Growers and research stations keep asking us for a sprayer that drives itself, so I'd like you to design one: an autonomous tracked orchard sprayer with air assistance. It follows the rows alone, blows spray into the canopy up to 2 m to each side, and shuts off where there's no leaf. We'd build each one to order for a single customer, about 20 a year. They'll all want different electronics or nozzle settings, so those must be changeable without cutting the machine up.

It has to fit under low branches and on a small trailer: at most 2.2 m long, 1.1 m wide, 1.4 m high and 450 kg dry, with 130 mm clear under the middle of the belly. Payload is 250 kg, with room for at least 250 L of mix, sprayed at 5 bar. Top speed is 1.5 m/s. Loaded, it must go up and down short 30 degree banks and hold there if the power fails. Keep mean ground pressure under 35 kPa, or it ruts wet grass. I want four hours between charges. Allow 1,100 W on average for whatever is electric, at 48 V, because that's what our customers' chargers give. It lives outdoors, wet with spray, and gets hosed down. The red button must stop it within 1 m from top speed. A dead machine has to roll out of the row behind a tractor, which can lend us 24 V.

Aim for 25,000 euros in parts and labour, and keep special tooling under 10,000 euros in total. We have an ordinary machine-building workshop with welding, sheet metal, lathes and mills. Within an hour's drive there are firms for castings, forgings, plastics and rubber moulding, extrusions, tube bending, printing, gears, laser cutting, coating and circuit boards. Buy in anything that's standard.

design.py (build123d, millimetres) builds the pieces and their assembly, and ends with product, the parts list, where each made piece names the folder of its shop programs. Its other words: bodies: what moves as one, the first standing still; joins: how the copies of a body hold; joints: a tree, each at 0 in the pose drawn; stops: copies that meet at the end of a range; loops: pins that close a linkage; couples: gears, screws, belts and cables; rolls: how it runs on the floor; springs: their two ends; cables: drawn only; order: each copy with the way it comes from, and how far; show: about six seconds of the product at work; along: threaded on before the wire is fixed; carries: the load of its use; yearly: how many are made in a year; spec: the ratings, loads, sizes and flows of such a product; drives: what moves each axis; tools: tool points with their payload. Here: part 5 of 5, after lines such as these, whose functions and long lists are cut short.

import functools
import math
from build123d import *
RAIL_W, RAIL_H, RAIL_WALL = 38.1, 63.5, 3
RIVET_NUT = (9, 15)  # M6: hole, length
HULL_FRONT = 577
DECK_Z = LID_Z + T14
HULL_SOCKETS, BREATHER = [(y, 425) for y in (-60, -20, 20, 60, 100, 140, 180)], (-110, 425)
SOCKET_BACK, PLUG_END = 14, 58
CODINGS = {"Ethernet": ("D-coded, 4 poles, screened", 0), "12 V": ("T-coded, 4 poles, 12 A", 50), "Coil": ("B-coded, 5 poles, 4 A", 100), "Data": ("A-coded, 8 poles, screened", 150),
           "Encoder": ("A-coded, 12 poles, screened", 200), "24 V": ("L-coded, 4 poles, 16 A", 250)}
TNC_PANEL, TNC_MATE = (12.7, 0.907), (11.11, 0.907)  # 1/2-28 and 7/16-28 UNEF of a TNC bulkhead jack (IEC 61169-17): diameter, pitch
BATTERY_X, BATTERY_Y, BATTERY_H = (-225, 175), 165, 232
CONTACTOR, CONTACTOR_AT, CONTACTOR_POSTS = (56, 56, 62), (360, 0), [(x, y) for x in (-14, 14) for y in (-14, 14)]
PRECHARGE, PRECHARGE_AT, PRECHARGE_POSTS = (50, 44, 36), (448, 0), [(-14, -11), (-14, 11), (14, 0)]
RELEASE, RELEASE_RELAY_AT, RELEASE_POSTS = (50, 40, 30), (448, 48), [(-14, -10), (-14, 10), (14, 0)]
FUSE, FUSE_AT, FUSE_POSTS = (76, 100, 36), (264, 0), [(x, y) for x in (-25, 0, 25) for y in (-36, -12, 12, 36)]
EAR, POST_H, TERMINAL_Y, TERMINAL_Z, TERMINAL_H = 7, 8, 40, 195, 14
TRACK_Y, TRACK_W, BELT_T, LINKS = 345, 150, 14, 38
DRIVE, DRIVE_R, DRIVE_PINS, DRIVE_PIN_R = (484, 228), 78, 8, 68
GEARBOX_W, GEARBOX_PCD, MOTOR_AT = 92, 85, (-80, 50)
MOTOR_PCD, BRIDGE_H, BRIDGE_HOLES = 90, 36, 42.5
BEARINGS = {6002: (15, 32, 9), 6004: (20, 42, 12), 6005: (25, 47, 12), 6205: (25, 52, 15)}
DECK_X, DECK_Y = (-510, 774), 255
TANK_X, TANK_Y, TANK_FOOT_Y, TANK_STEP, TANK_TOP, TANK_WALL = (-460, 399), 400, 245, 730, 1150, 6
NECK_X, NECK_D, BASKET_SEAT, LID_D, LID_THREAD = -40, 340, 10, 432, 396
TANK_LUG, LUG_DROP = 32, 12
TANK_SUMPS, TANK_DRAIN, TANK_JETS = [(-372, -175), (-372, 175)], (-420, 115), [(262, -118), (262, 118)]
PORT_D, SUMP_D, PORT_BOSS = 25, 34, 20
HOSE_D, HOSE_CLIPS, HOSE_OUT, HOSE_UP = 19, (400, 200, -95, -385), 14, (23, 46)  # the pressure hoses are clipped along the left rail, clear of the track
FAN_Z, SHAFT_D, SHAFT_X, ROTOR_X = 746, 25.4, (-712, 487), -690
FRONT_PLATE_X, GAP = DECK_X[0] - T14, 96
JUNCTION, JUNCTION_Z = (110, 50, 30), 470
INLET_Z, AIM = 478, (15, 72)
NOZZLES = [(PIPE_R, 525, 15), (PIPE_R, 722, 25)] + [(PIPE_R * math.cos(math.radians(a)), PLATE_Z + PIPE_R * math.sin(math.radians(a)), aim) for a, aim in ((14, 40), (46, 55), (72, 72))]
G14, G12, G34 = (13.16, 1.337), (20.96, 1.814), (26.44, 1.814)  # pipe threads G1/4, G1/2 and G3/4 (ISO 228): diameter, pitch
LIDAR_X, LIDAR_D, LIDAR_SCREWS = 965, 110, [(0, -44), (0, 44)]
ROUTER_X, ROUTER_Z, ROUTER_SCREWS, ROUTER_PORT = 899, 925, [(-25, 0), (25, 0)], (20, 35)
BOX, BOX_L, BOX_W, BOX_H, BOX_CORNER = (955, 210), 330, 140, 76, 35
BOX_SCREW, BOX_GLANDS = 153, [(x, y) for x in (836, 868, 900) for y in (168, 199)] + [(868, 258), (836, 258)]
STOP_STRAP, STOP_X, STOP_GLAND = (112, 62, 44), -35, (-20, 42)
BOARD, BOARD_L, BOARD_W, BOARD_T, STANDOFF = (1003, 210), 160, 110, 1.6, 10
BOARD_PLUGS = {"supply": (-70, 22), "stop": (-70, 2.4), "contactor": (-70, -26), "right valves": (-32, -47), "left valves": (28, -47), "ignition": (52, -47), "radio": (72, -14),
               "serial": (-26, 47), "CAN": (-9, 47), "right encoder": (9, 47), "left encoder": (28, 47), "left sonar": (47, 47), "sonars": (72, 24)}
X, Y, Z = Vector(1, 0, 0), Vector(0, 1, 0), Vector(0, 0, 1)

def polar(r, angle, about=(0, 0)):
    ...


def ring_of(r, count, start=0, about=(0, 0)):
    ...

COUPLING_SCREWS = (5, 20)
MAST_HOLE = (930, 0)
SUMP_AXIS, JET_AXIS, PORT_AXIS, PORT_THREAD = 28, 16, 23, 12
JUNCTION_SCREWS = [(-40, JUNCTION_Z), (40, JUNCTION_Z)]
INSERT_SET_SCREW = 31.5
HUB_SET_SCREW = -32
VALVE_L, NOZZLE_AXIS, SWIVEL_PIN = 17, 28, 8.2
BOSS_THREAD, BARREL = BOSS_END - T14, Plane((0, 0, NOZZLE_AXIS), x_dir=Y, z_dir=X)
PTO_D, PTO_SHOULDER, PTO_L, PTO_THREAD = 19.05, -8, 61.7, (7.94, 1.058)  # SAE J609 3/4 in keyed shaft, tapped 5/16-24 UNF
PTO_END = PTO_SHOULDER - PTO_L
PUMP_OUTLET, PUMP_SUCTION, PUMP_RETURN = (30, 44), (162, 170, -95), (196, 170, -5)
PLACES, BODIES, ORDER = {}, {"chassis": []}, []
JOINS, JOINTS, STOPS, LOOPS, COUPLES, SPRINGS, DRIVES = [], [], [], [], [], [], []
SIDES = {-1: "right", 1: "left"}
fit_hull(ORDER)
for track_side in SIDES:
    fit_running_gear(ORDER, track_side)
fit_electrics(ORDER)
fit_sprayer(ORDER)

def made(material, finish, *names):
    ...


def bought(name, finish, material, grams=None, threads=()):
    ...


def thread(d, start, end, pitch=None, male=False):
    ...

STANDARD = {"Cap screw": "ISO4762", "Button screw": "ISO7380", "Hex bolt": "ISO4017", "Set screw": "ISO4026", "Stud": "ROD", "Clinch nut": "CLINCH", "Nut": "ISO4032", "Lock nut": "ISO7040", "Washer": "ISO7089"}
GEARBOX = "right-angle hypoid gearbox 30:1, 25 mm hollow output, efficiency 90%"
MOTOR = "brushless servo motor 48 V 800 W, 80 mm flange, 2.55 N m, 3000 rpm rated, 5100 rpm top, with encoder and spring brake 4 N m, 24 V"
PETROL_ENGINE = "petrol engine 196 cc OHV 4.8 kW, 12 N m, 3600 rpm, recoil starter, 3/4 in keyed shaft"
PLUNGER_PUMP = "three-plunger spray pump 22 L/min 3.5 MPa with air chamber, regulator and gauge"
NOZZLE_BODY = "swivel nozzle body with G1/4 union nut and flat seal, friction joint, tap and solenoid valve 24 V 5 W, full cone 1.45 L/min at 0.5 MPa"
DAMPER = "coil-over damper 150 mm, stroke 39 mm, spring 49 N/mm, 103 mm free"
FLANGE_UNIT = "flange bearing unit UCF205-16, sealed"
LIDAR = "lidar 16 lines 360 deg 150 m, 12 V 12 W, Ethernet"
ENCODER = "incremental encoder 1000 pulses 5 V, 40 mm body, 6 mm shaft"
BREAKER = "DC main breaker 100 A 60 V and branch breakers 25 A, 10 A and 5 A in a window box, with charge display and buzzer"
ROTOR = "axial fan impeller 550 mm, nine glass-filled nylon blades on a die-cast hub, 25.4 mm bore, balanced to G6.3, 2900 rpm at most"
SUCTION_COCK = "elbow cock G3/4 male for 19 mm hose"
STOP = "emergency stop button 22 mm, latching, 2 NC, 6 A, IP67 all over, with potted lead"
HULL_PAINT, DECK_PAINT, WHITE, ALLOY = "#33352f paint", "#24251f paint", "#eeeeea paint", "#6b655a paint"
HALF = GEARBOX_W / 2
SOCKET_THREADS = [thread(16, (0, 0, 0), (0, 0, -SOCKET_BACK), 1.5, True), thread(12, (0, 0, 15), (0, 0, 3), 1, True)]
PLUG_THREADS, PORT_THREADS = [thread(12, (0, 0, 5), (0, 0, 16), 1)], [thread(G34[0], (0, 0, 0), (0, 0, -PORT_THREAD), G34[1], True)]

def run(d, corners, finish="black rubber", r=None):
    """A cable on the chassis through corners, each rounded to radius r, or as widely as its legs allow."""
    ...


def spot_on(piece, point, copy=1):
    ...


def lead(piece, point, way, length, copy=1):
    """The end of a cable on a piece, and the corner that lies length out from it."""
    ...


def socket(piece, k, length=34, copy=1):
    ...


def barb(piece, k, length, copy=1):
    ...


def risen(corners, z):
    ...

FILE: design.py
def post(piece, k, z):
    size, posts = {"Fuse box": (FUSE, FUSE_POSTS), "Contactor": (CONTACTOR, CONTACTOR_POSTS), "Precharge unit": (PRECHARGE, PRECHARGE_POSTS), "Release relay": (RELEASE, RELEASE_POSTS)}[piece]
    return risen([spot_on(piece, (*posts[k], size[2] + POST_H))], z)


def plug(name, z):
    return risen([spot_on("Controller board", (*BOARD_PLUGS[name], BOARD_T))], z)


def to_socket(k, aside=0):
    """The end of a lead inside the hull, on a bulkhead socket."""
    y, z = HULL_SOCKETS[k]
    return [(HULL_FRONT - 60, y + aside, z), (HULL_FRONT - SOCKET_BACK, y + aside, z)]


def from_plug(k, aside=0):
    """The start of a lead outside the hull, on a bulkhead plug."""
    y, z = HULL_SOCKETS[k]
    return [(HULL_FRONT + PLUG_END, y + aside, z), (HULL_FRONT + PLUG_END + 30, y + aside, z)]


def breaker(u, v, length=50):
    return lead("Main breaker", (u, v, -48), -Z, length)


def into_box(k, name, low, high, aside=0):
    """From height low under the platform, up through a gland and over to a plug on the board."""
    x, y = BOX_GLANDS[k]
    return [(x, y + aside, low), (x, y + aside, high), *plug(name, high)[::-1]]


def sonar(copy, aside, length=22):
    return lead("Ultrasonic sensor", (0, aside, -12), -Z, length, copy)


def along_rail(y, heights):
    """Rearward along the right rail, past the angle brackets."""
    return [(x, y, z) for x, z in zip((600, 440, 280, 150, 30, -100, -225), heights)]


def clipped(k):
    """A pressure hose's way rearward through the clips on the left rail."""
    return [(x, DECK_Y + HOSE_OUT, DECK_Z + RAIL_H / 2 + HOSE_UP[k]) for x in (HOSE_CLIPS[0] + 70, HOSE_CLIPS[-1] - 85)]


def spare_loops():
    """The antenna cable's spare length, hung beside the right rail."""
    loops = ((736, 530, 101), (742, 524, 90), (728, 534, 78))
    turns = [polar(r, -angle, (x, z)) for x, z, r in loops for angle in range(180, 540, 45)] + [polar(96, angle, loops[0]) for angle in (180, 135, 90)]
    return [(x, -302 - 0.7 * k, z) for k, (x, z) in enumerate(turns)]


def valve_lead(s, k):
    """From the junction box round the back plate, inside the deflectors, and across the outlet to a coil."""
    copy, x = k + 1 + len(NOZZLES) * (s > 0), FRONT_PLATE_X - 5 - 4.5 * k
    ring = [polar(262, a, (0, FAN_Z)) for a in (-55, -28, 0, 28, 50, 70)[:(0, 2, 4, 5, 6)[k]]]
    return run(3, [(x, s * JUNCTION[0] / 2, JUNCTION_Z), (x, s * 110, JUNCTION_Z), *((x, s * y, z) for y, z in ring), *lead("Nozzle valve", (-46, 0, VALVE_L / 2), -X, 26, copy)[::-1]], r=25)


def drive_cables(s):
    n, inner = (1, [5, 4, 3, 2, 1, 0]) if s < 0 else (2, [0, 1, 2, 3, 4, 5])
    driver = lambda k, z: risen(socket("Servo driver", inner[k], 36, n), z)
    return [run(6.5, post("Contactor", 1 + n, 285) + driver(0, 285)[::-1], RED),
            run(6.5, post("Fuse box", 8 if s < 0 else 11, 300) + driver(1, 300)[::-1]),
            run(8, driver(5, 368) + risen([spot_on("Motor stator", (54, 0, 117), n)], 368)[::-1], ORANGE),
            run(4, post("Release relay", n - 1, 344) + driver(5, 344)[::-1], ORANGE),
            run(6, driver(4, 384) + risen([spot_on("Motor stator", (50, 0, 164), n)], 384)[::-1]),
            run(4, risen(lead("Encoder body", (0, 0, 36), Z, 24, n), HULL_SOCKETS[5][1]) + [(484, HULL_SOCKETS[5][0] + 2.2 * s, HULL_SOCKETS[5][1]), to_socket(5, 2.2 * s)[1]], GREY),
            run(4, from_plug(5, 2.2 * s) + [(720, 168 + 2.2 * s, 492)] + into_box(0, f"{SIDES[s]} encoder", 492, 622 + 3 * s, 2.2 * s), GREY)]


RED, ORANGE, GREY, HOSE, CLEAR_HOSE, HANGING = "red rubber", "orange rubber", "grey rubber", "#d8402c rubber", "#8a5a3a rubber", 400
STOP_LEAD = (BOX[0] + STOP_GLAND[0], BOX[1] + STOP_GLAND[1])
# Supply rails
#   48 V: battery 120 Ah > 125 A backup fuse > 100 A main breaker > bus bars (16 mm2). From there the contactor feeds both servo drivers (25 A each, 75 A peak for the motors' 7.6 N m, 10 mm2).
#   The charge socket (25 A) and the two converters (10 A, 5 A) have their breakers beside the main one, behind the window, so nothing in the hull needs changing after a trip.
#   24 V 10 A from its converter: computer 2 A; the contactor's coil and the drivers' safe-torque-off inputs, through the stop relay, 0.2 A; controller board 2.7 A, which feeds the ten valve coils (0.2 A each), the stop relay's two channels and the coils of precharge relay and ignition relay.
#   24 V 1.2 A from a towing vehicle, at the capped socket on the rear slope: the release relay parts both brakes from the drivers and lifts them, so a dead machine rolls.
#   12 V 6 A from its converter: lidar 1 A and router 0.5 A on one cable, satellite receiver 0.3 A.
#   5 V 1 A and 3.3 V on the controller board: wheel encoders, ultrasonic sensors, radio receiver, microcontroller.
# Motors: each driver has one cable for the phases and the brake, and one for the motor's encoder; the board commands both by CAN.
# Sensors: wheel encoders > board; ultrasonic sensors > board (RS-485 chain); lidar > router > computer (Ethernet); inertial unit and satellite receiver > computer (USB); computer > board (RS-232).
# Start: the board checks that the contactor's mirror contact is closed, charges the drivers through the precharge resistor for a second, and closes the contactor, by the stop relay's first channel, once they report their bus voltage.
# Stop button (IEC 60204-1, category 1): one NC contact cuts the 24 V to valves, precharge relay, ignition relay and the stop relay's first channel; the other opens the drivers' quick-stop inputs and the second channel.
#   The drivers ramp down at 2 m/s2 (0.75 s and 0.56 m from top speed). After 1 s the first channel drops the contactor and the second cuts safe torque off, so the brakes fall at rest. Either contact stops the tracks alone.
#   If the supply fails, the two 4 N m brakes give 2.8 kN, and 3.5 kN with the friction of gearboxes (10 %) and tracks (0.06 of the weight). With a full tank that is 0.51 g, under the 0.54 g at which the tail lifts,
#   and it holds the machine with its 250 kg payload on 30 deg (3.2 kN).
# Engine: the ignition relay earths the magneto unless its coil is fed, so the button, the controller or a broken coil lead stops fan and pump.
# Where leads share a gland it has an insert with a hole for each, and along the frame they are tied every 200 mm; inserts and ties are left out
CABLES = [
    # 48 V in the hull
    *(run(9, lead("Battery", (BATTERY_X[1] + TERMINAL_H, s * TERMINAL_Y, TERMINAL_Z), X, 50) + post("Fuse box", k, 260)[::-1], finish) for s, k, finish in ((-1, 0, RED), (1, 3, "black rubber"))),
    *(run(d, post("Fuse box", k, z + 40) + [(x, -110, z + 40), (x, y, z), (-150, y, z), (-255, y, z)] + breaker(u, 0)[::-1], finish)
      for d, k, x, y, z, u, finish in ((9, 4, 212, -212, 352, -15, RED), (9, 5, 200, -198, 364, 15, RED), (6, 7, 224, -184, 376, 40, "black rubber"))),
    run(7, breaker(45, 28) + lead("Charge socket", (0, 0, -26), -Z, 70)[::-1]),
    run(9, post("Fuse box", 9, 280) + post("Contactor", 0, 280)[::-1], RED),
    run(3, post("Fuse box", 10, 322) + post("Precharge unit", 0, 322)[::-1], RED),
    run(3, post("Precharge unit", 1, 258) + post("Contactor", 3, 258)[::-1], RED),
    *(cable for s in SIDES for cable in drive_cables(s)),
    run(4, risen(socket("Servo driver", 3, 36), 262) + risen(socket("Servo driver", 2, 36, 2), 262)[::-1], GREY),
    # Low voltage and data in the hull
    run(6, risen(breaker(-20, -28, 40), 462) + risen(socket("Converter 24 V", 0), 462)[::-1]),
    run(6, risen(breaker(10, -28, 40), 474) + risen(socket("Converter 12 V", 0), 474)[::-1]),
    run(5, risen(socket("Converter 24 V", 1), 468) + risen(socket("Computer", 7), 468)[::-1]),
    run(4, risen(socket("Converter 12 V", 1), 444) + risen(socket("Satellite receiver", 2), 444)[::-1]),
    run(4, risen(socket("Inertial unit", 0), 440) + risen(socket("Computer", 5), 452)[::-1], GREY),
    run(4, risen(socket("Satellite receiver", 0), 452) + risen(socket("Computer", 0), 452)[::-1], GREY),
    # Stop relay: its supply, its outputs to contactor and drivers, and its two channels; the brake release
    run(4, risen(socket("Converter 24 V", 2, 22), 448) + [(20, 66, 448)] + risen(socket("Stop relay", 2, 24), 448)[::-1]),
    run(3, socket("Stop relay", 1, 60) + [(300, 24, 415)] + post("Contactor", 1, 415)[::-1]),
    run(4, socket("Stop relay", 2, 60) + risen(socket("Servo driver", 2, 48, 2), 415)[::-1], GREY),
    run(3, socket("Stop relay", 0, 60) + [(300, 50, 434), (440, 60, 434)] + to_socket(3)),
    run(3, socket("Stop relay", 0, 40) + [(300, 84, 440), (440, 100, 440)] + to_socket(4), GREY),
    run(5, lead("Release socket", (0, 0, -SOCKET_BACK), -Z, 40) + [(-255, 200, 370), (230, 200, 370), (330, 70, 400)] + post("Release relay", 2, 400)[::-1], ORANGE),
    # From the units in the hull to the bulkhead sockets
    run(7, risen(socket("Converter 24 V", 2, 42), 458) + [(380, 160, 458)] + to_socket(6)),
    run(4, risen(socket("Computer", 6), 464) + [(380, 60, 464)] + to_socket(4, -2.2), GREY),
    run(4, risen(socket("Servo driver", 3, 36, 2), 425) + to_socket(4, 2.2)[1:], GREY),
    run(4, post("Contactor", 1, 425) + to_socket(3, 2.2)),
    run(3, post("Precharge unit", 2, 425) + to_socket(3, -2.2)),
    run(6, risen(socket("Computer", 3), 466) + [(380, -30, 466)] + to_socket(1), "blue rubber"),
    run(5, socket("Converter 12 V", 2, 60) + [(380, 30, 425)] + to_socket(2)),
    run(6, socket("Satellite receiver", 1, 60) + [(300, -60, 425), to_socket(0)[1]], r=110),
    # From the bulkhead plugs to the control box, the mast and the antenna
    run(7, from_plug(6) + [(730, 230, 480)] + into_box(6, "supply", 480, 612)),
    run(4, from_plug(4, -2.2) + [(720, 196.8, 484)] + into_box(1, "serial", 484, 608, -2.2), GREY),
    run(4, from_plug(4, 2.2) + [(720, 201.2, 490)] + into_box(1, "CAN", 490, 614, 2.2), GREY),
    run(5, from_plug(3) + [(740, 150, 478)] + into_box(2, "contactor", 478, 596, 2)),
    *(run(d, from_plug(k) + [(720, y, 492), (MAST_HOLE[0], y, 492), (MAST_HOLE[0], y, 640)] + lead("Router", (ROUTER_PORT[0], ROUTER_PORT[1] + y, 0), -Z, 70)[::-1], finish)
      for d, k, y, finish in ((6, 1, -5, "blue rubber"), (5, 2, 5, "black rubber"))),
    run(6, lead("Lidar base", (-LIDAR_D / 2 - 16, 0, 10), -X, 32) + [spot_on("Router", (-37, 0, 28))]),
    run(6, [from_plug(0)[0], (680, -60, 425), (670, -180, 440), (632, -292, 450)] + spare_loops() + [(850, -300, 584), (930, -266, 570)] + lead("Satellite antenna", (22, -40, -14), -Z, 27)[::-1], r=110),
    # Stop button, with a loop inside the box that lets the hood be set aside; radio; engine
    run(4.5, lead("Stop switch", (0, 9.5, -26), Y, 22) + [(BOX[0] + STOP_X - 25, BOX[1] + 45, 700), (*STOP_LEAD, 712), (*STOP_LEAD, 602), (1085, STOP_LEAD[1], 602), (1085, 172, 602), (965, 172, 602)] + plug("stop", 602)[::-1]),
    run(4, lead("Whip antenna", (16, 0, 6), X, 20) + [(870, 30, 566), (MAST_HOLE[0], 13, 585), (MAST_HOLE[0], 13, 508)] + into_box(7, "radio", 508, 618), r=25),
    run(3, lead("Engine shroud", (170, -128, -18), -Z, 60) + [(770, -310, 600), (800, -292, 505), (870, -130, 515)] + socket("Ignition relay", 1, 50)[::-1], r=30),
    run(3, socket("Ignition relay", 0, 40) + [(868, 60, 500)] + into_box(2, "ignition", 500, 616, -2.6)),
    run(5, lead("Throttle lever", (-20, 0, -31), -X, 60) + [(810, -330, 560), (776, -420, 700), (800, -425, 850), spot_on("Carburettor", (206, -214, 119))], r=HANGING),
    # Valves: a loom for each bank, then a lead to each coil
    *(run(7, into_box(k, f"{SIDES[s]} valves", low, 612)[::-1] + [(790, 0, low), (700, -272, low)] + along_rail(y, heights) + [(-330, y, 505), (-385, -255, 476), (-400, 4.5 * s, JUNCTION_Z), (FRONT_PLATE_X, 4.5 * s, JUNCTION_Z)])
      for s, k, low, y, heights in ((-1, 4, 470, -268, (506, 510, 503, 512, 503, 514, 505)), (1, 3, 461, -277, (503, 501, 512, 500, 510, 502, 514)))),
    *(valve_lead(s, k) for s in SIDES for k in range(len(NOZZLES))),
    # Ultrasonic sensors
    run(3, into_box(5, "left sonar", 500, 600, -2)[::-1] + [(800, 200, 476), (630, 262, 460)] + sonar(7, 0, 24)[::-1]),
    run(3, into_box(5, "sonars", 505, 606, 2)[::-1] + [(1120, 205, 515)] + sonar(5, 4)[::-1]),
    *(run(3, sonar(copy, -4) + sonar(copy - 1, 4)[::-1]) for copy in (5, 4, 3)),
    run(3, sonar(2, -4, 40) + [(1000, -240, 512), (900, -246, 490), (800, -264, 520), (640, -286, 470), (600, -264, 445)] + sonar(6, 5, 24)[::-1], r=60),
    run(3, sonar(6, -5, 24) + [(470, -275, 455), (440, -300, 478), (410, -286, 504), *along_rail(-286, (0, 0, 502, 506, 502, 505, 502))[2:], (-362, -290, 502), (-385, -262, 440), (-480, -150, 392), (-620, -80, 380)] + sonar(1, 0, 50)[::-1], r=60),
    # Hoses: dip tube > cock > filter > pump > distributor > spray pipes and agitator jets; regulator > tank; between the floors of the tank's two legs.
    # Each end is clamped on its barb by a stainless worm-drive clip, DIN 3017; the hoses are lines here, and the sixteen clips are left out
    run(25, barb("Suction cock", 0, 100) + barb("Suction filter", 0, 120)[::-1], CLEAR_HOSE, HANGING),
    run(25, barb("Suction filter", 1, 120) + barb("Pump head", 0, 220)[::-1], CLEAR_HOSE, HANGING),
    run(25, barb("Pump head", 1, 130) + [(700, 400, 620), (490, 380, 630)] + barb("Tank elbow", 0, 110)[::-1], CLEAR_HOSE, HANGING),
    run(39, [barb("Sump elbow", 0, 0, copy)[0] for copy in (1, 2)], CLEAR_HOSE),
    *(run(12, barb("Distributor", 2 + k, 90) + [(inboard, 295, 710), (x, 280, 630), (x, 290, 470), (x, y + 70, 470), (x - 10, y, 503), (350, y, 503)] + barb("Agitator jet", 0, 26, k + 1)[::-1], CLEAR_HOSE, 60)
      for k, (inboard, x, (_, y)) in enumerate(zip((630, 531), (660, 640), TANK_JETS))),
    run(HOSE_D, barb("Distributor", 0, 110) + [(551, 269, 568)] + clipped(1) + [(-490, 450, 470), (-520, 475, 395)] + barb("Inlet elbow", 0, 110, 2)[::-1], HOSE, 70),
    run(HOSE_D, barb("Distributor", 1, 130) + [(599, 269, 545)] + clipped(0) + [(-465, 400, 450), (-490, 455, 340), (-550, 480, 355), (-550, 400, 436), (-570, 250, 440), (-576, -150, 520)]
        + barb("Inlet elbow", 0, 90)[::-1], HOSE, 70),
]


def driven(distance):
    """The machine that far along the row."""
    return {"roll": distance, **{f"{side} drive": math.degrees(distance / (DRIVE_R + BELT_T / 2)) for side in SIDES.values()}}


def sprung(angle):
    return {f"{side} {joint}": angle for side in SIDES.values() for joint in ("rear crank", "front crank")}


def aimed(angle):
    """All nozzles swung toward the middle of their range."""
    return {f"{side} nozzle {k + 1}": math.copysign(angle, sum(AIM) / 2 - aim) for side in SIDES.values() for k, (_, _, aim) in enumerate(NOZZLES)}


product = {
    "name": "Autonomous tracked orchard sprayer robot",
    "yearly": 20,
    "pieces": {
        **made("mild steel S235", HULL_PAINT, "Hull wrap", "Hull side", "Hull rib", "Hull rim", "Lid spacer", "Hull lid", "Front lid", "Seam strap", "Tow plate", "Damper lug", "Battery tray", "Battery saddle", "Driver shelf",
               "Side cover", "Arm cover", "Arm rim", "Cover spacer", "Idler disc"),
        **made("structural steel S355", DECK_PAINT, "Track frame", "Bogie link", "Crank plate", "Arm plate", "Pivot tube"),
        **made("mild steel S235", DECK_PAINT, "Right rail", "Left rail", "Rail cap", "Cross member", "Upright", "Platform arm", "Platform", "Rear bearing plate", "Middle bearing plate", "Front bearing plate",
               "Tank stop", "Tank lug", "Engine stand", "Pump stand", "Guard pan", "Pan back", "Jack block"),
        **made("steel DC01", "#3c3d3c paint", "Air cone"),
        **made("mild steel S235", "#3c3d3c paint", "Back plate", "Duct plate", "Deflector", "Baffle"),
        **made("mild steel S235", "#55565a paint", "Duct", "Duct flange"),
        **made("mild steel S235", "#d99a14 paint", "Belt guard", "Rear cheek", "Front cheek"),
        **made("mild steel S235", WHITE, "Left mast side", "Right mast side", "Mast front", "Mast cap", "Router shelf", "Box wall", "Box top", "Box lug", "Stop strap", "Antenna strap"),
        **made("mild steel S235", "zinc steel", "Angle bracket", "Clamp bar", "Front clamp bar", "Sensor bracket", "Encoder bridge"),
        **made("alloy steel 42CrMo4", "zinc steel", "Stub axle", "Arm axle", "Wheel axle", "Stop post", "Drive shaft", "Damper stud"),
        **made("steel C45", "zinc steel", "Post", "Drive pin", "Idler pin", "Idler axle", "Roller axle", "Cross pin", "Bogie pin", "Damper sleeve", "Bearing spacer", "Roller spacer", "Idler spacer", "Axle collar", "Fan shaft"),
        **made("steel C45", ALLOY, "Drive disc"),
        **made("aluminium 6061-T6", ALLOY, "Drive ring", "Hub cap", "Top roller"),
        **made("aluminium 6061-T6", DECK_PAINT, "Front wheel", "Road roller", "Idler hub"),
        **made("aluminium 6061-T6", "aluminium", "Bearing housing", "Fan pulley", "Pump pulley", "Shaft sleeve"),
        **made("phosphor bronze", "bronze", "Bogie bush", "Pivot bush"),
        **made("acetal (POM)", "black plastic", "Eye spacer"),
        **made("stainless steel 304", "stainless steel", "Left pipe", "Right pipe", "Pipe plug", "Pipe boss"),
        **made("rubber NR", "#4a453c rubber", "Front tyre", "Top tyre", "Roller tyre"),
        **made("foam", "black rubber", "Lid gasket", "Collar gasket", "Box gasket", "Battery pad"),  # closed-cell EPDM
        **made("rubber EPDM", "black rubber", "Breaker gasket", "Socket gasket", "Neck seal"),
        **made("HDPE", "#a9dc0c plastic", "Tank"),
        **made("FR4", "green", "Controller board"),

        **{name: {"bought": f"{STANDARD[kind]} {size}", "finish": "zinc steel"} for name in PLACES for kind, _, size in [name.split(",")[0].rpartition(" ")] if kind in STANDARD},
        "Button screw M5x25": {"bought": "ISO7380 M5x25", "finish": "stainless steel", "material": "stainless steel"},
        "Grease screw M8x16, thread lock": bought("greaseable button head screw M8x16, bored, with flush nipple DIN 3405", "zinc steel", "steel", 8, [thread(8, (0, 0, 0), (0, 0, -16), male=True)]),
        "Hard washer": bought("hardened washer EN 14399-6 M16, 300 HV", "zinc steel", "steel"),
        **{f"Sealing washer M{d}": bought(f"sealing washer M{d}, A2 with bonded EPDM", "stainless steel", "stainless steel") for d in (5, 6)},
        "Flange nut": bought("flange lock nut DIN 6926 M5, A2", "stainless steel", "stainless steel", 2, [thread(5, (0, 0, 0), (0, 0, 7))]),
        **{f"Bearing {size} {ring} ring": {"bought": f"BEARING {size}"} for size in BEARINGS for ring in ("inner", "outer")},  # all sealed, 2RS
        **{name: bought(f"parallel key DIN 6885 A {name[4:]}", "steel", "steel C45") for name in PLACES if name.startswith("Key ")},
        "Axle washer": bought("large washer ISO 7093 M8", "zinc steel", "steel"),
        "Hub washer": bought("wide washer 8.4 x 32 x 2", "zinc steel", "steel"),
        "End washer": bought("shaft end washer 8.4 x 32 x 4", "zinc steel", "steel"),
        "Clutch bolt, thread lock": bought("hexagon flange bolt 5/16-24 UNF x 1 in", "zinc steel", "steel", 16, [thread(PTO_THREAD[0], (0, 0, 0), (0, 0, -25.4), PTO_THREAD[1], True)]),
        "Rivet nut": bought("blind rivet nut M6, knurled, reduced head", "zinc steel", "steel", 4, [thread(6, (0, 0, -6), (0, 0, -RIVET_NUT[1]))]),
        **{f"{name} socket": bought(f"M12 bulkhead socket, {coding}, IP67, with seal", "nickel", "brass", 24, SOCKET_THREADS) for name, (coding, _) in CODINGS.items()},
        **{f"{name} plug": bought(f"M12 cable plug, {coding}, IP67", "black plastic", "PA6", 24, PLUG_THREADS) for name, (coding, _) in CODINGS.items()},
        "Release socket": bought("M12 bulkhead socket, A-coded, 4 poles, 4 A, IP67, with seal", "nickel", "brass", 24, SOCKET_THREADS),
        "Socket cap": bought("M12 screw cap, IP67", "black plastic", "PA6", 3, PLUG_THREADS),
        "Antenna socket": bought("TNC bulkhead jack 50 ohm, coaxial, IP67, with seal", "nickel", "brass", 18, [thread(TNC_PANEL[0], (0, 0, 0), (0, 0, -SOCKET_BACK), TNC_PANEL[1], True), thread(TNC_MATE[0], (0, 0, 15), (0, 0, 3), TNC_MATE[1], True)]),
        "Antenna nut": bought("panel nut 1/2-28 UNEF", "nickel", "brass", 3, [thread(TNC_PANEL[0], (0, 0, 0), (0, 0, 4), TNC_PANEL[1])]),
        "Antenna plug": bought("TNC plug 50 ohm for 6 mm coaxial cable, IP67", "nickel", "brass", 18, [thread(TNC_MATE[0], (0, 0, 7), (0, 0, 16), TNC_MATE[1])]),
        "Breather": bought("membrane breather vent M16, IP67, with seal", "black plastic", "PA6", 6, [thread(16, (0, 0, 0), (0, 0, -SOCKET_BACK), 1.5, True)]),
        "Heavy washer": bought("heavy washer DIN 7349 M8", "zinc steel", "steel"),
        "Cable gland": {"bought": "GLAND M16"},
        "Gland nut": {"bought": "ISO4035 M16x1.5"},
        "Standoff": bought("hexagon spacer M3 x 10, male and female", "brass", "brass", 1, [thread(3, (0, 0, 0), (0, 0, -6), male=True), thread(3, (0, 0, STANDOFF), (0, 0, STANDOFF - 7))]),
        "Tow eye": bought("eye bolt DIN 580 M12", "zinc steel", "steel", 180, [thread(12, (0, 0, 0), (0, 0, -20.5), male=True)]),
        "Tube plug": bought("ribbed plug for 38 mm square tube", "black plastic", "LDPE", 10),
        "Shaft seal": bought("radial shaft seal 40 x 52 x 7", "black rubber", "rubber NBR", 20),
        "Track": bought("corded rubber track 150 wide, 38 links", "#2c2b28 rubber", "rubber", 9500),
        "Damper body": bought(DAMPER, "aluminium", "aluminium", 260),
        "Damper rod": bought(DAMPER, "chrome", "steel", 190),
        "Damper spring": bought(DAMPER, "chrome", "spring steel", 230),
        "Gearbox case": bought(GEARBOX, "aluminium", "aluminium", 2500, [thread(6, (MOTOR_AT[0], y, z), (MOTOR_AT[0] + 14, y, z)) for y, z in ring_of(MOTOR_PCD / 2, 4, 45, (MOTOR_AT[1], 0))]
                               + [thread(8, (x, y, s * HALF), (x, y, s * (HALF - 17))) for s in SIDES for x, y in ring_of(GEARBOX_PCD / 2, 4, 45)]
                               + [thread(6, (end * BRIDGE_HOLES, 0, s * HALF), (end * BRIDGE_HOLES, 0, s * (HALF - 14))) for s in SIDES for end in (-1, 1)]),
        "Gearbox output": bought(GEARBOX, "steel", "steel", 1200),
        "Gearbox input": bought(GEARBOX, "steel", "steel", 450),
        "Motor stator": bought(MOTOR, "black paint", "aluminium", 2700),
        "Motor rotor": bought(MOTOR, "steel", "steel", 1000),
        "Encoder body": bought(ENCODER, "black paint", "aluminium", 90, [thread(3, (x, 0, 0), (x, 0, 7)) for x in (-15, 15)]),
        "Encoder shaft": bought(ENCODER, "steel", "stainless steel", 15),
        "Encoder coupling": bought("beam coupling 6 x 6, 19 x 25", "aluminium", "aluminium", 15, [thread(4, (9.5, 0, z), (3, 0, z)) for z in COUPLING_SCREWS]),
        "Battery": bought("lithium iron phosphate battery 48 V 120 Ah, case 400 x 330 x 232, with protection board and thermistor", "#27457a paint", "steel", 50000),
        "Servo driver": bought("servo driver 48 V 25 A, 75 A peak, CAN, with quick-stop input, safe torque off and brake output", "black paint", "aluminium", 650),
        "Contactor": bought("DC contactor 150 A with mirror contact, coil 24 V 4 W", "black plastic", "PA6", 380),
        "Precharge unit": bought("precharge relay with resistor 47 ohm 50 W, coil 24 V 1 W", "aluminium", "aluminium", 160),
        "Stop relay": bought("two-channel safety relay, drops 1 s after its inputs, 24 V 4 W a channel", "#e0b818 plastic", "PA6", 260),
        "Release relay": bought("four-pole changeover relay 5 A, coil 24 V 1 W", "black plastic", "PA6", 70),
        "Ignition relay": bought("sealed changeover relay, coil 24 V 1.5 W", "black plastic", "PA6", 45),
        "Fuse box": bought("fuse box 58 V: 125 A backup fuse, plus and negative bus bars", "black plastic", "PA6", 260),
        "Computer": bought("fanless industrial computer 9-36 V 45 W, 16 GB, 1 TB", "dark grey paint", "aluminium", 2200),
        "Inertial unit": bought("inertial measurement unit 100 Hz, USB 5 V", "#d06a1c paint", "aluminium", 90),
        "Satellite receiver": bought("RTK satellite receiver 20 Hz, 12 V 3 W", "grey paint", "aluminium", 350),
        "Converter 24 V": bought("DC converter 48 V to 24 V 10 A", "aluminium", "aluminium", 520),
        "Converter 12 V": bought("DC converter 48 V to 12 V 6 A", "aluminium", "aluminium", 380),
        "Junction box": bought("sealed junction box with ten valve sockets", "black plastic", "PA6", 160, [thread(4, (y, 0, 0), (y, 0, 9)) for y, _ in JUNCTION_SCREWS]),
        "Main breaker": bought(BREAKER, "#dcdccf plastic", "PC", 520),
        "Breaker window": bought(BREAKER, "#59626e plastic", "PC", 60),
        "Charge socket": bought("charging socket 60 V 20 A with cap", "black plastic", "PA6", 45),
        "Lid collar": bought("threaded collar for a 430 mm tank lid", "black plastic", "PP", 160, [thread(LID_THREAD, (0, 0, 13), (0, 0, 3), 4, True)]),
        "Tank lid": bought("screw lid 430 mm with breather", "#1e2024 plastic", "PP", 800, [thread(LID_THREAD, (0, 0, 4), (0, 0, 13), 4)]),
        "Fill basket": bought("fill strainer basket 340 x 200", "white plastic", "PP", 450),
        "Drain cock": bought("drain cock G3/4 male, 15 mm bore", "black plastic", "PP", 70, PORT_THREADS),
        "Port boss": bought("spin-weld boss G3/4 female", "black plastic", "HDPE", 18, [thread(G34[0], (0, 0, PORT_BOSS), (0, 0, PORT_BOSS - PORT_THREAD - 2), G34[1])]),
        "Hose clip": bought("twin clip for two 19 mm hoses", "black plastic", "PA6", 9),
        "Tank boss": bought("blind spin-weld boss with 56 mm flange and a moulded-in M8 insert", "black plastic", "HDPE", 26, [thread(8, (0, 0, LUG_DROP), (0, 0, -3))]),
        "Suction cock": bought(SUCTION_COCK, "black plastic", "PP", 45, PORT_THREADS),
        "Cock lever": bought(SUCTION_COCK, "black plastic", "PP", 12),
        "Dip tube": bought("push-in suction bend 20 mm", "black plastic", "PP", 9),
        "Sump elbow": bought("spin-weld elbow for 32 mm hose", "black plastic", "HDPE", 45),
        "Agitator jet": bought("spin-weld agitator jet, 2.5 L/min at 0.5 MPa, for 8 mm hose", "black plastic", "HDPE", 20),
        "Tank elbow": bought("elbow G3/4 male for 19 mm hose", "black plastic", "PP", 25, PORT_THREADS),
        **{f"{side.title()} sign": bought(f"heat-fused polyethylene sign 434 x 200, {form}", "#e6e4e0 plastic", "HDPE", 70) for side, form in zip(SIDES.values(), ("formed to the shoulder", "flat"))},
        "Handset": bought("radio remote control handset", "#dfe3d6 plastic", "ABS", 350),
        "Suction filter": bought("suction filter 50 mesh, 19 mm barbs, with bracket", "#d8322a plastic", "PP", 300),
        "Fan hub": bought(ROTOR, "aluminium", "aluminium", 850, [thread(8, (-25, 0, HUB_SET_SCREW), (-SHAFT_D / 2, 0, HUB_SET_SCREW))]),
        "Fan blade": bought(ROTOR, "dark grey plastic", "PA6-GF30", 165),
        "Blade clamp": bought(ROTOR, "aluminium", "aluminium", 480),
        "Fan guard": bought("welded wire fan guard 630 mm", "zinc steel", "steel", 1700),
        "Bearing unit": bought(FLANGE_UNIT, "#2c4a6b paint", "cast iron", 620),
        "Bearing insert": bought(FLANGE_UNIT, "steel", "steel", 190, [thread(6, (17, 0, INSERT_SET_SCREW), (SHAFT_D / 2, 0, INSERT_SET_SCREW))]),
        "Pipe clip": bought("saddle clip for 22 mm pipe", "stainless steel", "stainless steel", 15),
        "Nozzle valve": bought(NOZZLE_BODY, "brass", "brass", 100, [thread(G14[0], (0, 0, 0), (0, 0, BOSS_THREAD + 1.5), G14[1])]),
        "Nozzle": bought(NOZZLE_BODY, "brass", "brass", 110),
        "Nozzle cap": bought(NOZZLE_BODY, "stainless steel", "stainless steel", 25),
        "Nozzle tap": bought(NOZZLE_BODY, "#f0a810 plastic", "PA6", 6),
        "Inlet elbow": bought("hose elbow with G1/4 union nut and flat seal, 13 mm barb", "brass", "brass", 70, [thread(G14[0], (0, 0, 0), (0, 0, BOSS_THREAD + 1.5), G14[1])]),
        "Distributor": bought("three-way distributor G1/2 with two ball cocks, 13 mm barbs, and two 8 mm agitator barbs", "brass", "brass", 420, [thread(G12[0], (0, 0, 0), (0, 0, -12), G12[1], True)]),
        "Fan belt": bought("cogged wedge belt XPZ 700", "black rubber", "rubber", 45),
        "Pump belt": bought("cogged wedge belt XPZ 1120", "black rubber", "rubber", 70),
        "Clutch": bought("centrifugal clutch pulley, three SPZ grooves at 12 mm, 19.05 mm bore", "#146b32 paint", "steel", 2600),
        "Engine block": bought(PETROL_ENGINE, "#9a9486 paint", "aluminium", 6800),
        "Engine crank": bought(PETROL_ENGINE, "steel", "steel", 4200, [thread(PTO_THREAD[0], (0, 0, PTO_END), (0, 0, PTO_END + 22), PTO_THREAD[1])]),
        "Rocker cover": bought(PETROL_ENGINE, "zinc steel", "steel", 200),
        "Engine shroud": bought(PETROL_ENGINE, "#b8201c paint", "steel", 1300),
        "Engine switch": bought(PETROL_ENGINE, "black plastic", "PA6", 30),
        "Fuel tank": bought(PETROL_ENGINE, "#c82c1e paint", "steel", 1200),
        "Fuel cap": bought(PETROL_ENGINE, "chrome", "steel", 90),
        "Muffler": bought(PETROL_ENGINE, "#2a2723 paint", "steel", 1300),
        "Air cleaner": bought(PETROL_ENGINE, "#2f2d2b plastic", "PP", 500),
        "Carburettor": bought(PETROL_ENGINE, "#a89f86 paint", "aluminium", 350),
        "Dipstick": bought(PETROL_ENGINE, "#e5591c plastic", "PA6", 15),
        "Throttle lever": bought("friction throttle lever with Bowden cable", "black plastic", "PA6", 90),
        "Pump crankcase": bought(PLUNGER_PUMP, "#2b2a2a paint", "aluminium", 3200),
        "Pump crank": bought(PLUNGER_PUMP, "steel", "steel", 1500),
        "Pump cap": bought(PLUNGER_PUMP, "aluminium", "aluminium", 150),
        "Pump head": bought(PLUNGER_PUMP, "brass", "brass", 2800, [thread(G12[0], (PUMP_OUTLET[0], 196, PUMP_OUTLET[1]), (PUMP_OUTLET[0], 182, PUMP_OUTLET[1]), G12[1])]),
        "Air chamber": bought(PLUNGER_PUMP, "chrome", "stainless steel", 380),
        "Regulator": bought(PLUNGER_PUMP, "chrome", "brass", 400),
        "Regulator knob": bought(PLUNGER_PUMP, "#e5483c plastic", "PA6", 30),
        "Pressure gauge": bought(PLUNGER_PUMP, "chrome", "stainless steel", 120),
        "Lidar base": bought(LIDAR, "#a9a49a paint", "aluminium", 330, [thread(5, (u, v, 0), (u, v, 10)) for u, v in LIDAR_SCREWS]),
        "Lidar window": bought(LIDAR, "#0b2c40 plastic", "PC", 400),
        "Lidar top": bought(LIDAR, "#a9a49a paint", "aluminium", 140),
        "Router": bought("wireless router 12 V 6 W with two blade antennas", "white plastic", "ASA", 280, [thread(4, (u, v, 0), (u, v, 9)) for u, v in ROUTER_SCREWS]),
        "Satellite antenna": bought("RTK satellite antenna, 5/8-11 mount", "#d9d3bd plastic", "ASA", 480, [thread(15.88, (0, 0, 0), (0, 0, 20), 2.309)]),
        "Antenna bolt": bought("hexagon bolt 5/8-11 UNC x 3/4", "stainless steel", "stainless steel", 65, [thread(15.88, (0, 0, 0), (0, 0, -19), 2.309, True)]),
        "Whip antenna": bought("magnetic whip antenna 433 MHz with receiver, 5 V", "black paint", "steel", 90),
        "Antenna magnet": {"bought": "MAGNET 25x4"},
        "Ultrasonic sensor": bought("waterproof ultrasonic sensor 0.28-4.5 m, 5 V, RS-485, push-in 22 mm", "black plastic", "rubber", 18),
        "Stop switch": bought(STOP, "#2a6fb0 plastic", "PA6", 40, [thread(22, (0, 0, 0), (0, 0, -14), 1.5, True)]),
        "Panel nut": bought("panel nut M22x1.5", "black plastic", "PA6", 3, [thread(22, (0, 0, 0), (0, 0, 6), 1.5)]),
        "Stop button": bought(STOP, "red plastic", "PA6", 12),
    },
    "bodies": BODIES,
    "joins": JOINS,
    "joints": JOINTS,
    "stops": STOPS,
    "loops": LOOPS,
    "couples": COUPLES,
    "springs": SPRINGS,
    "drives": DRIVES,
    "tools": [{"on": "Tank-1", "at": [NECK_X, 0, TANK_TOP], "payload_kg": 250}],
    "carries": [{"on": ["Tank-1"], "newtons": 2950}],
    "cables": CABLES,
    "order": ORDER,
    "rolls": {"along": list(X), "wheels": []},
    "show": [{"move": {**aimed(10), "engine": 720}, "seconds": 1},
             {"move": {**driven(400), **sprung(4), "engine": 2880}, "seconds": 1.5, "steady": True},
             {"move": {**driven(800), **sprung(0), **aimed(0), "engine": 5040}, "seconds": 1.5, "steady": True},
             {"move": {**driven(1300), "engine": 7920}, "seconds": 2, "steady": True}],
    "spec": {"grams": 350000, "volts": 48, "watts": 1100, "run_hours": 4, "use": "vehicle, outdoor, wet", "loads": [{"in": "Tank-1", "bar": 0.06}],
             "flows": [{"of": "water", "bar": 5, "in": list(spot_on("Inlet elbow", (34, 0, 30), n)), "out": list(spot_on("Nozzle", (50, 0, NOZZLE_AXIS), n * len(NOZZLES))), "bore": 4} for n in (1, 2)]
             + [{"of": "water", "bar": 0.06, "in": list(spot_on("Suction cock", (0, 0, 2 - PORT_THREAD))), "out": list(spot_on("Suction cock", (76, 0, PORT_AXIS))), "open": {"suction cock": 0}, "shut": {"suction cock": 90}, "bore": 12}]},
}
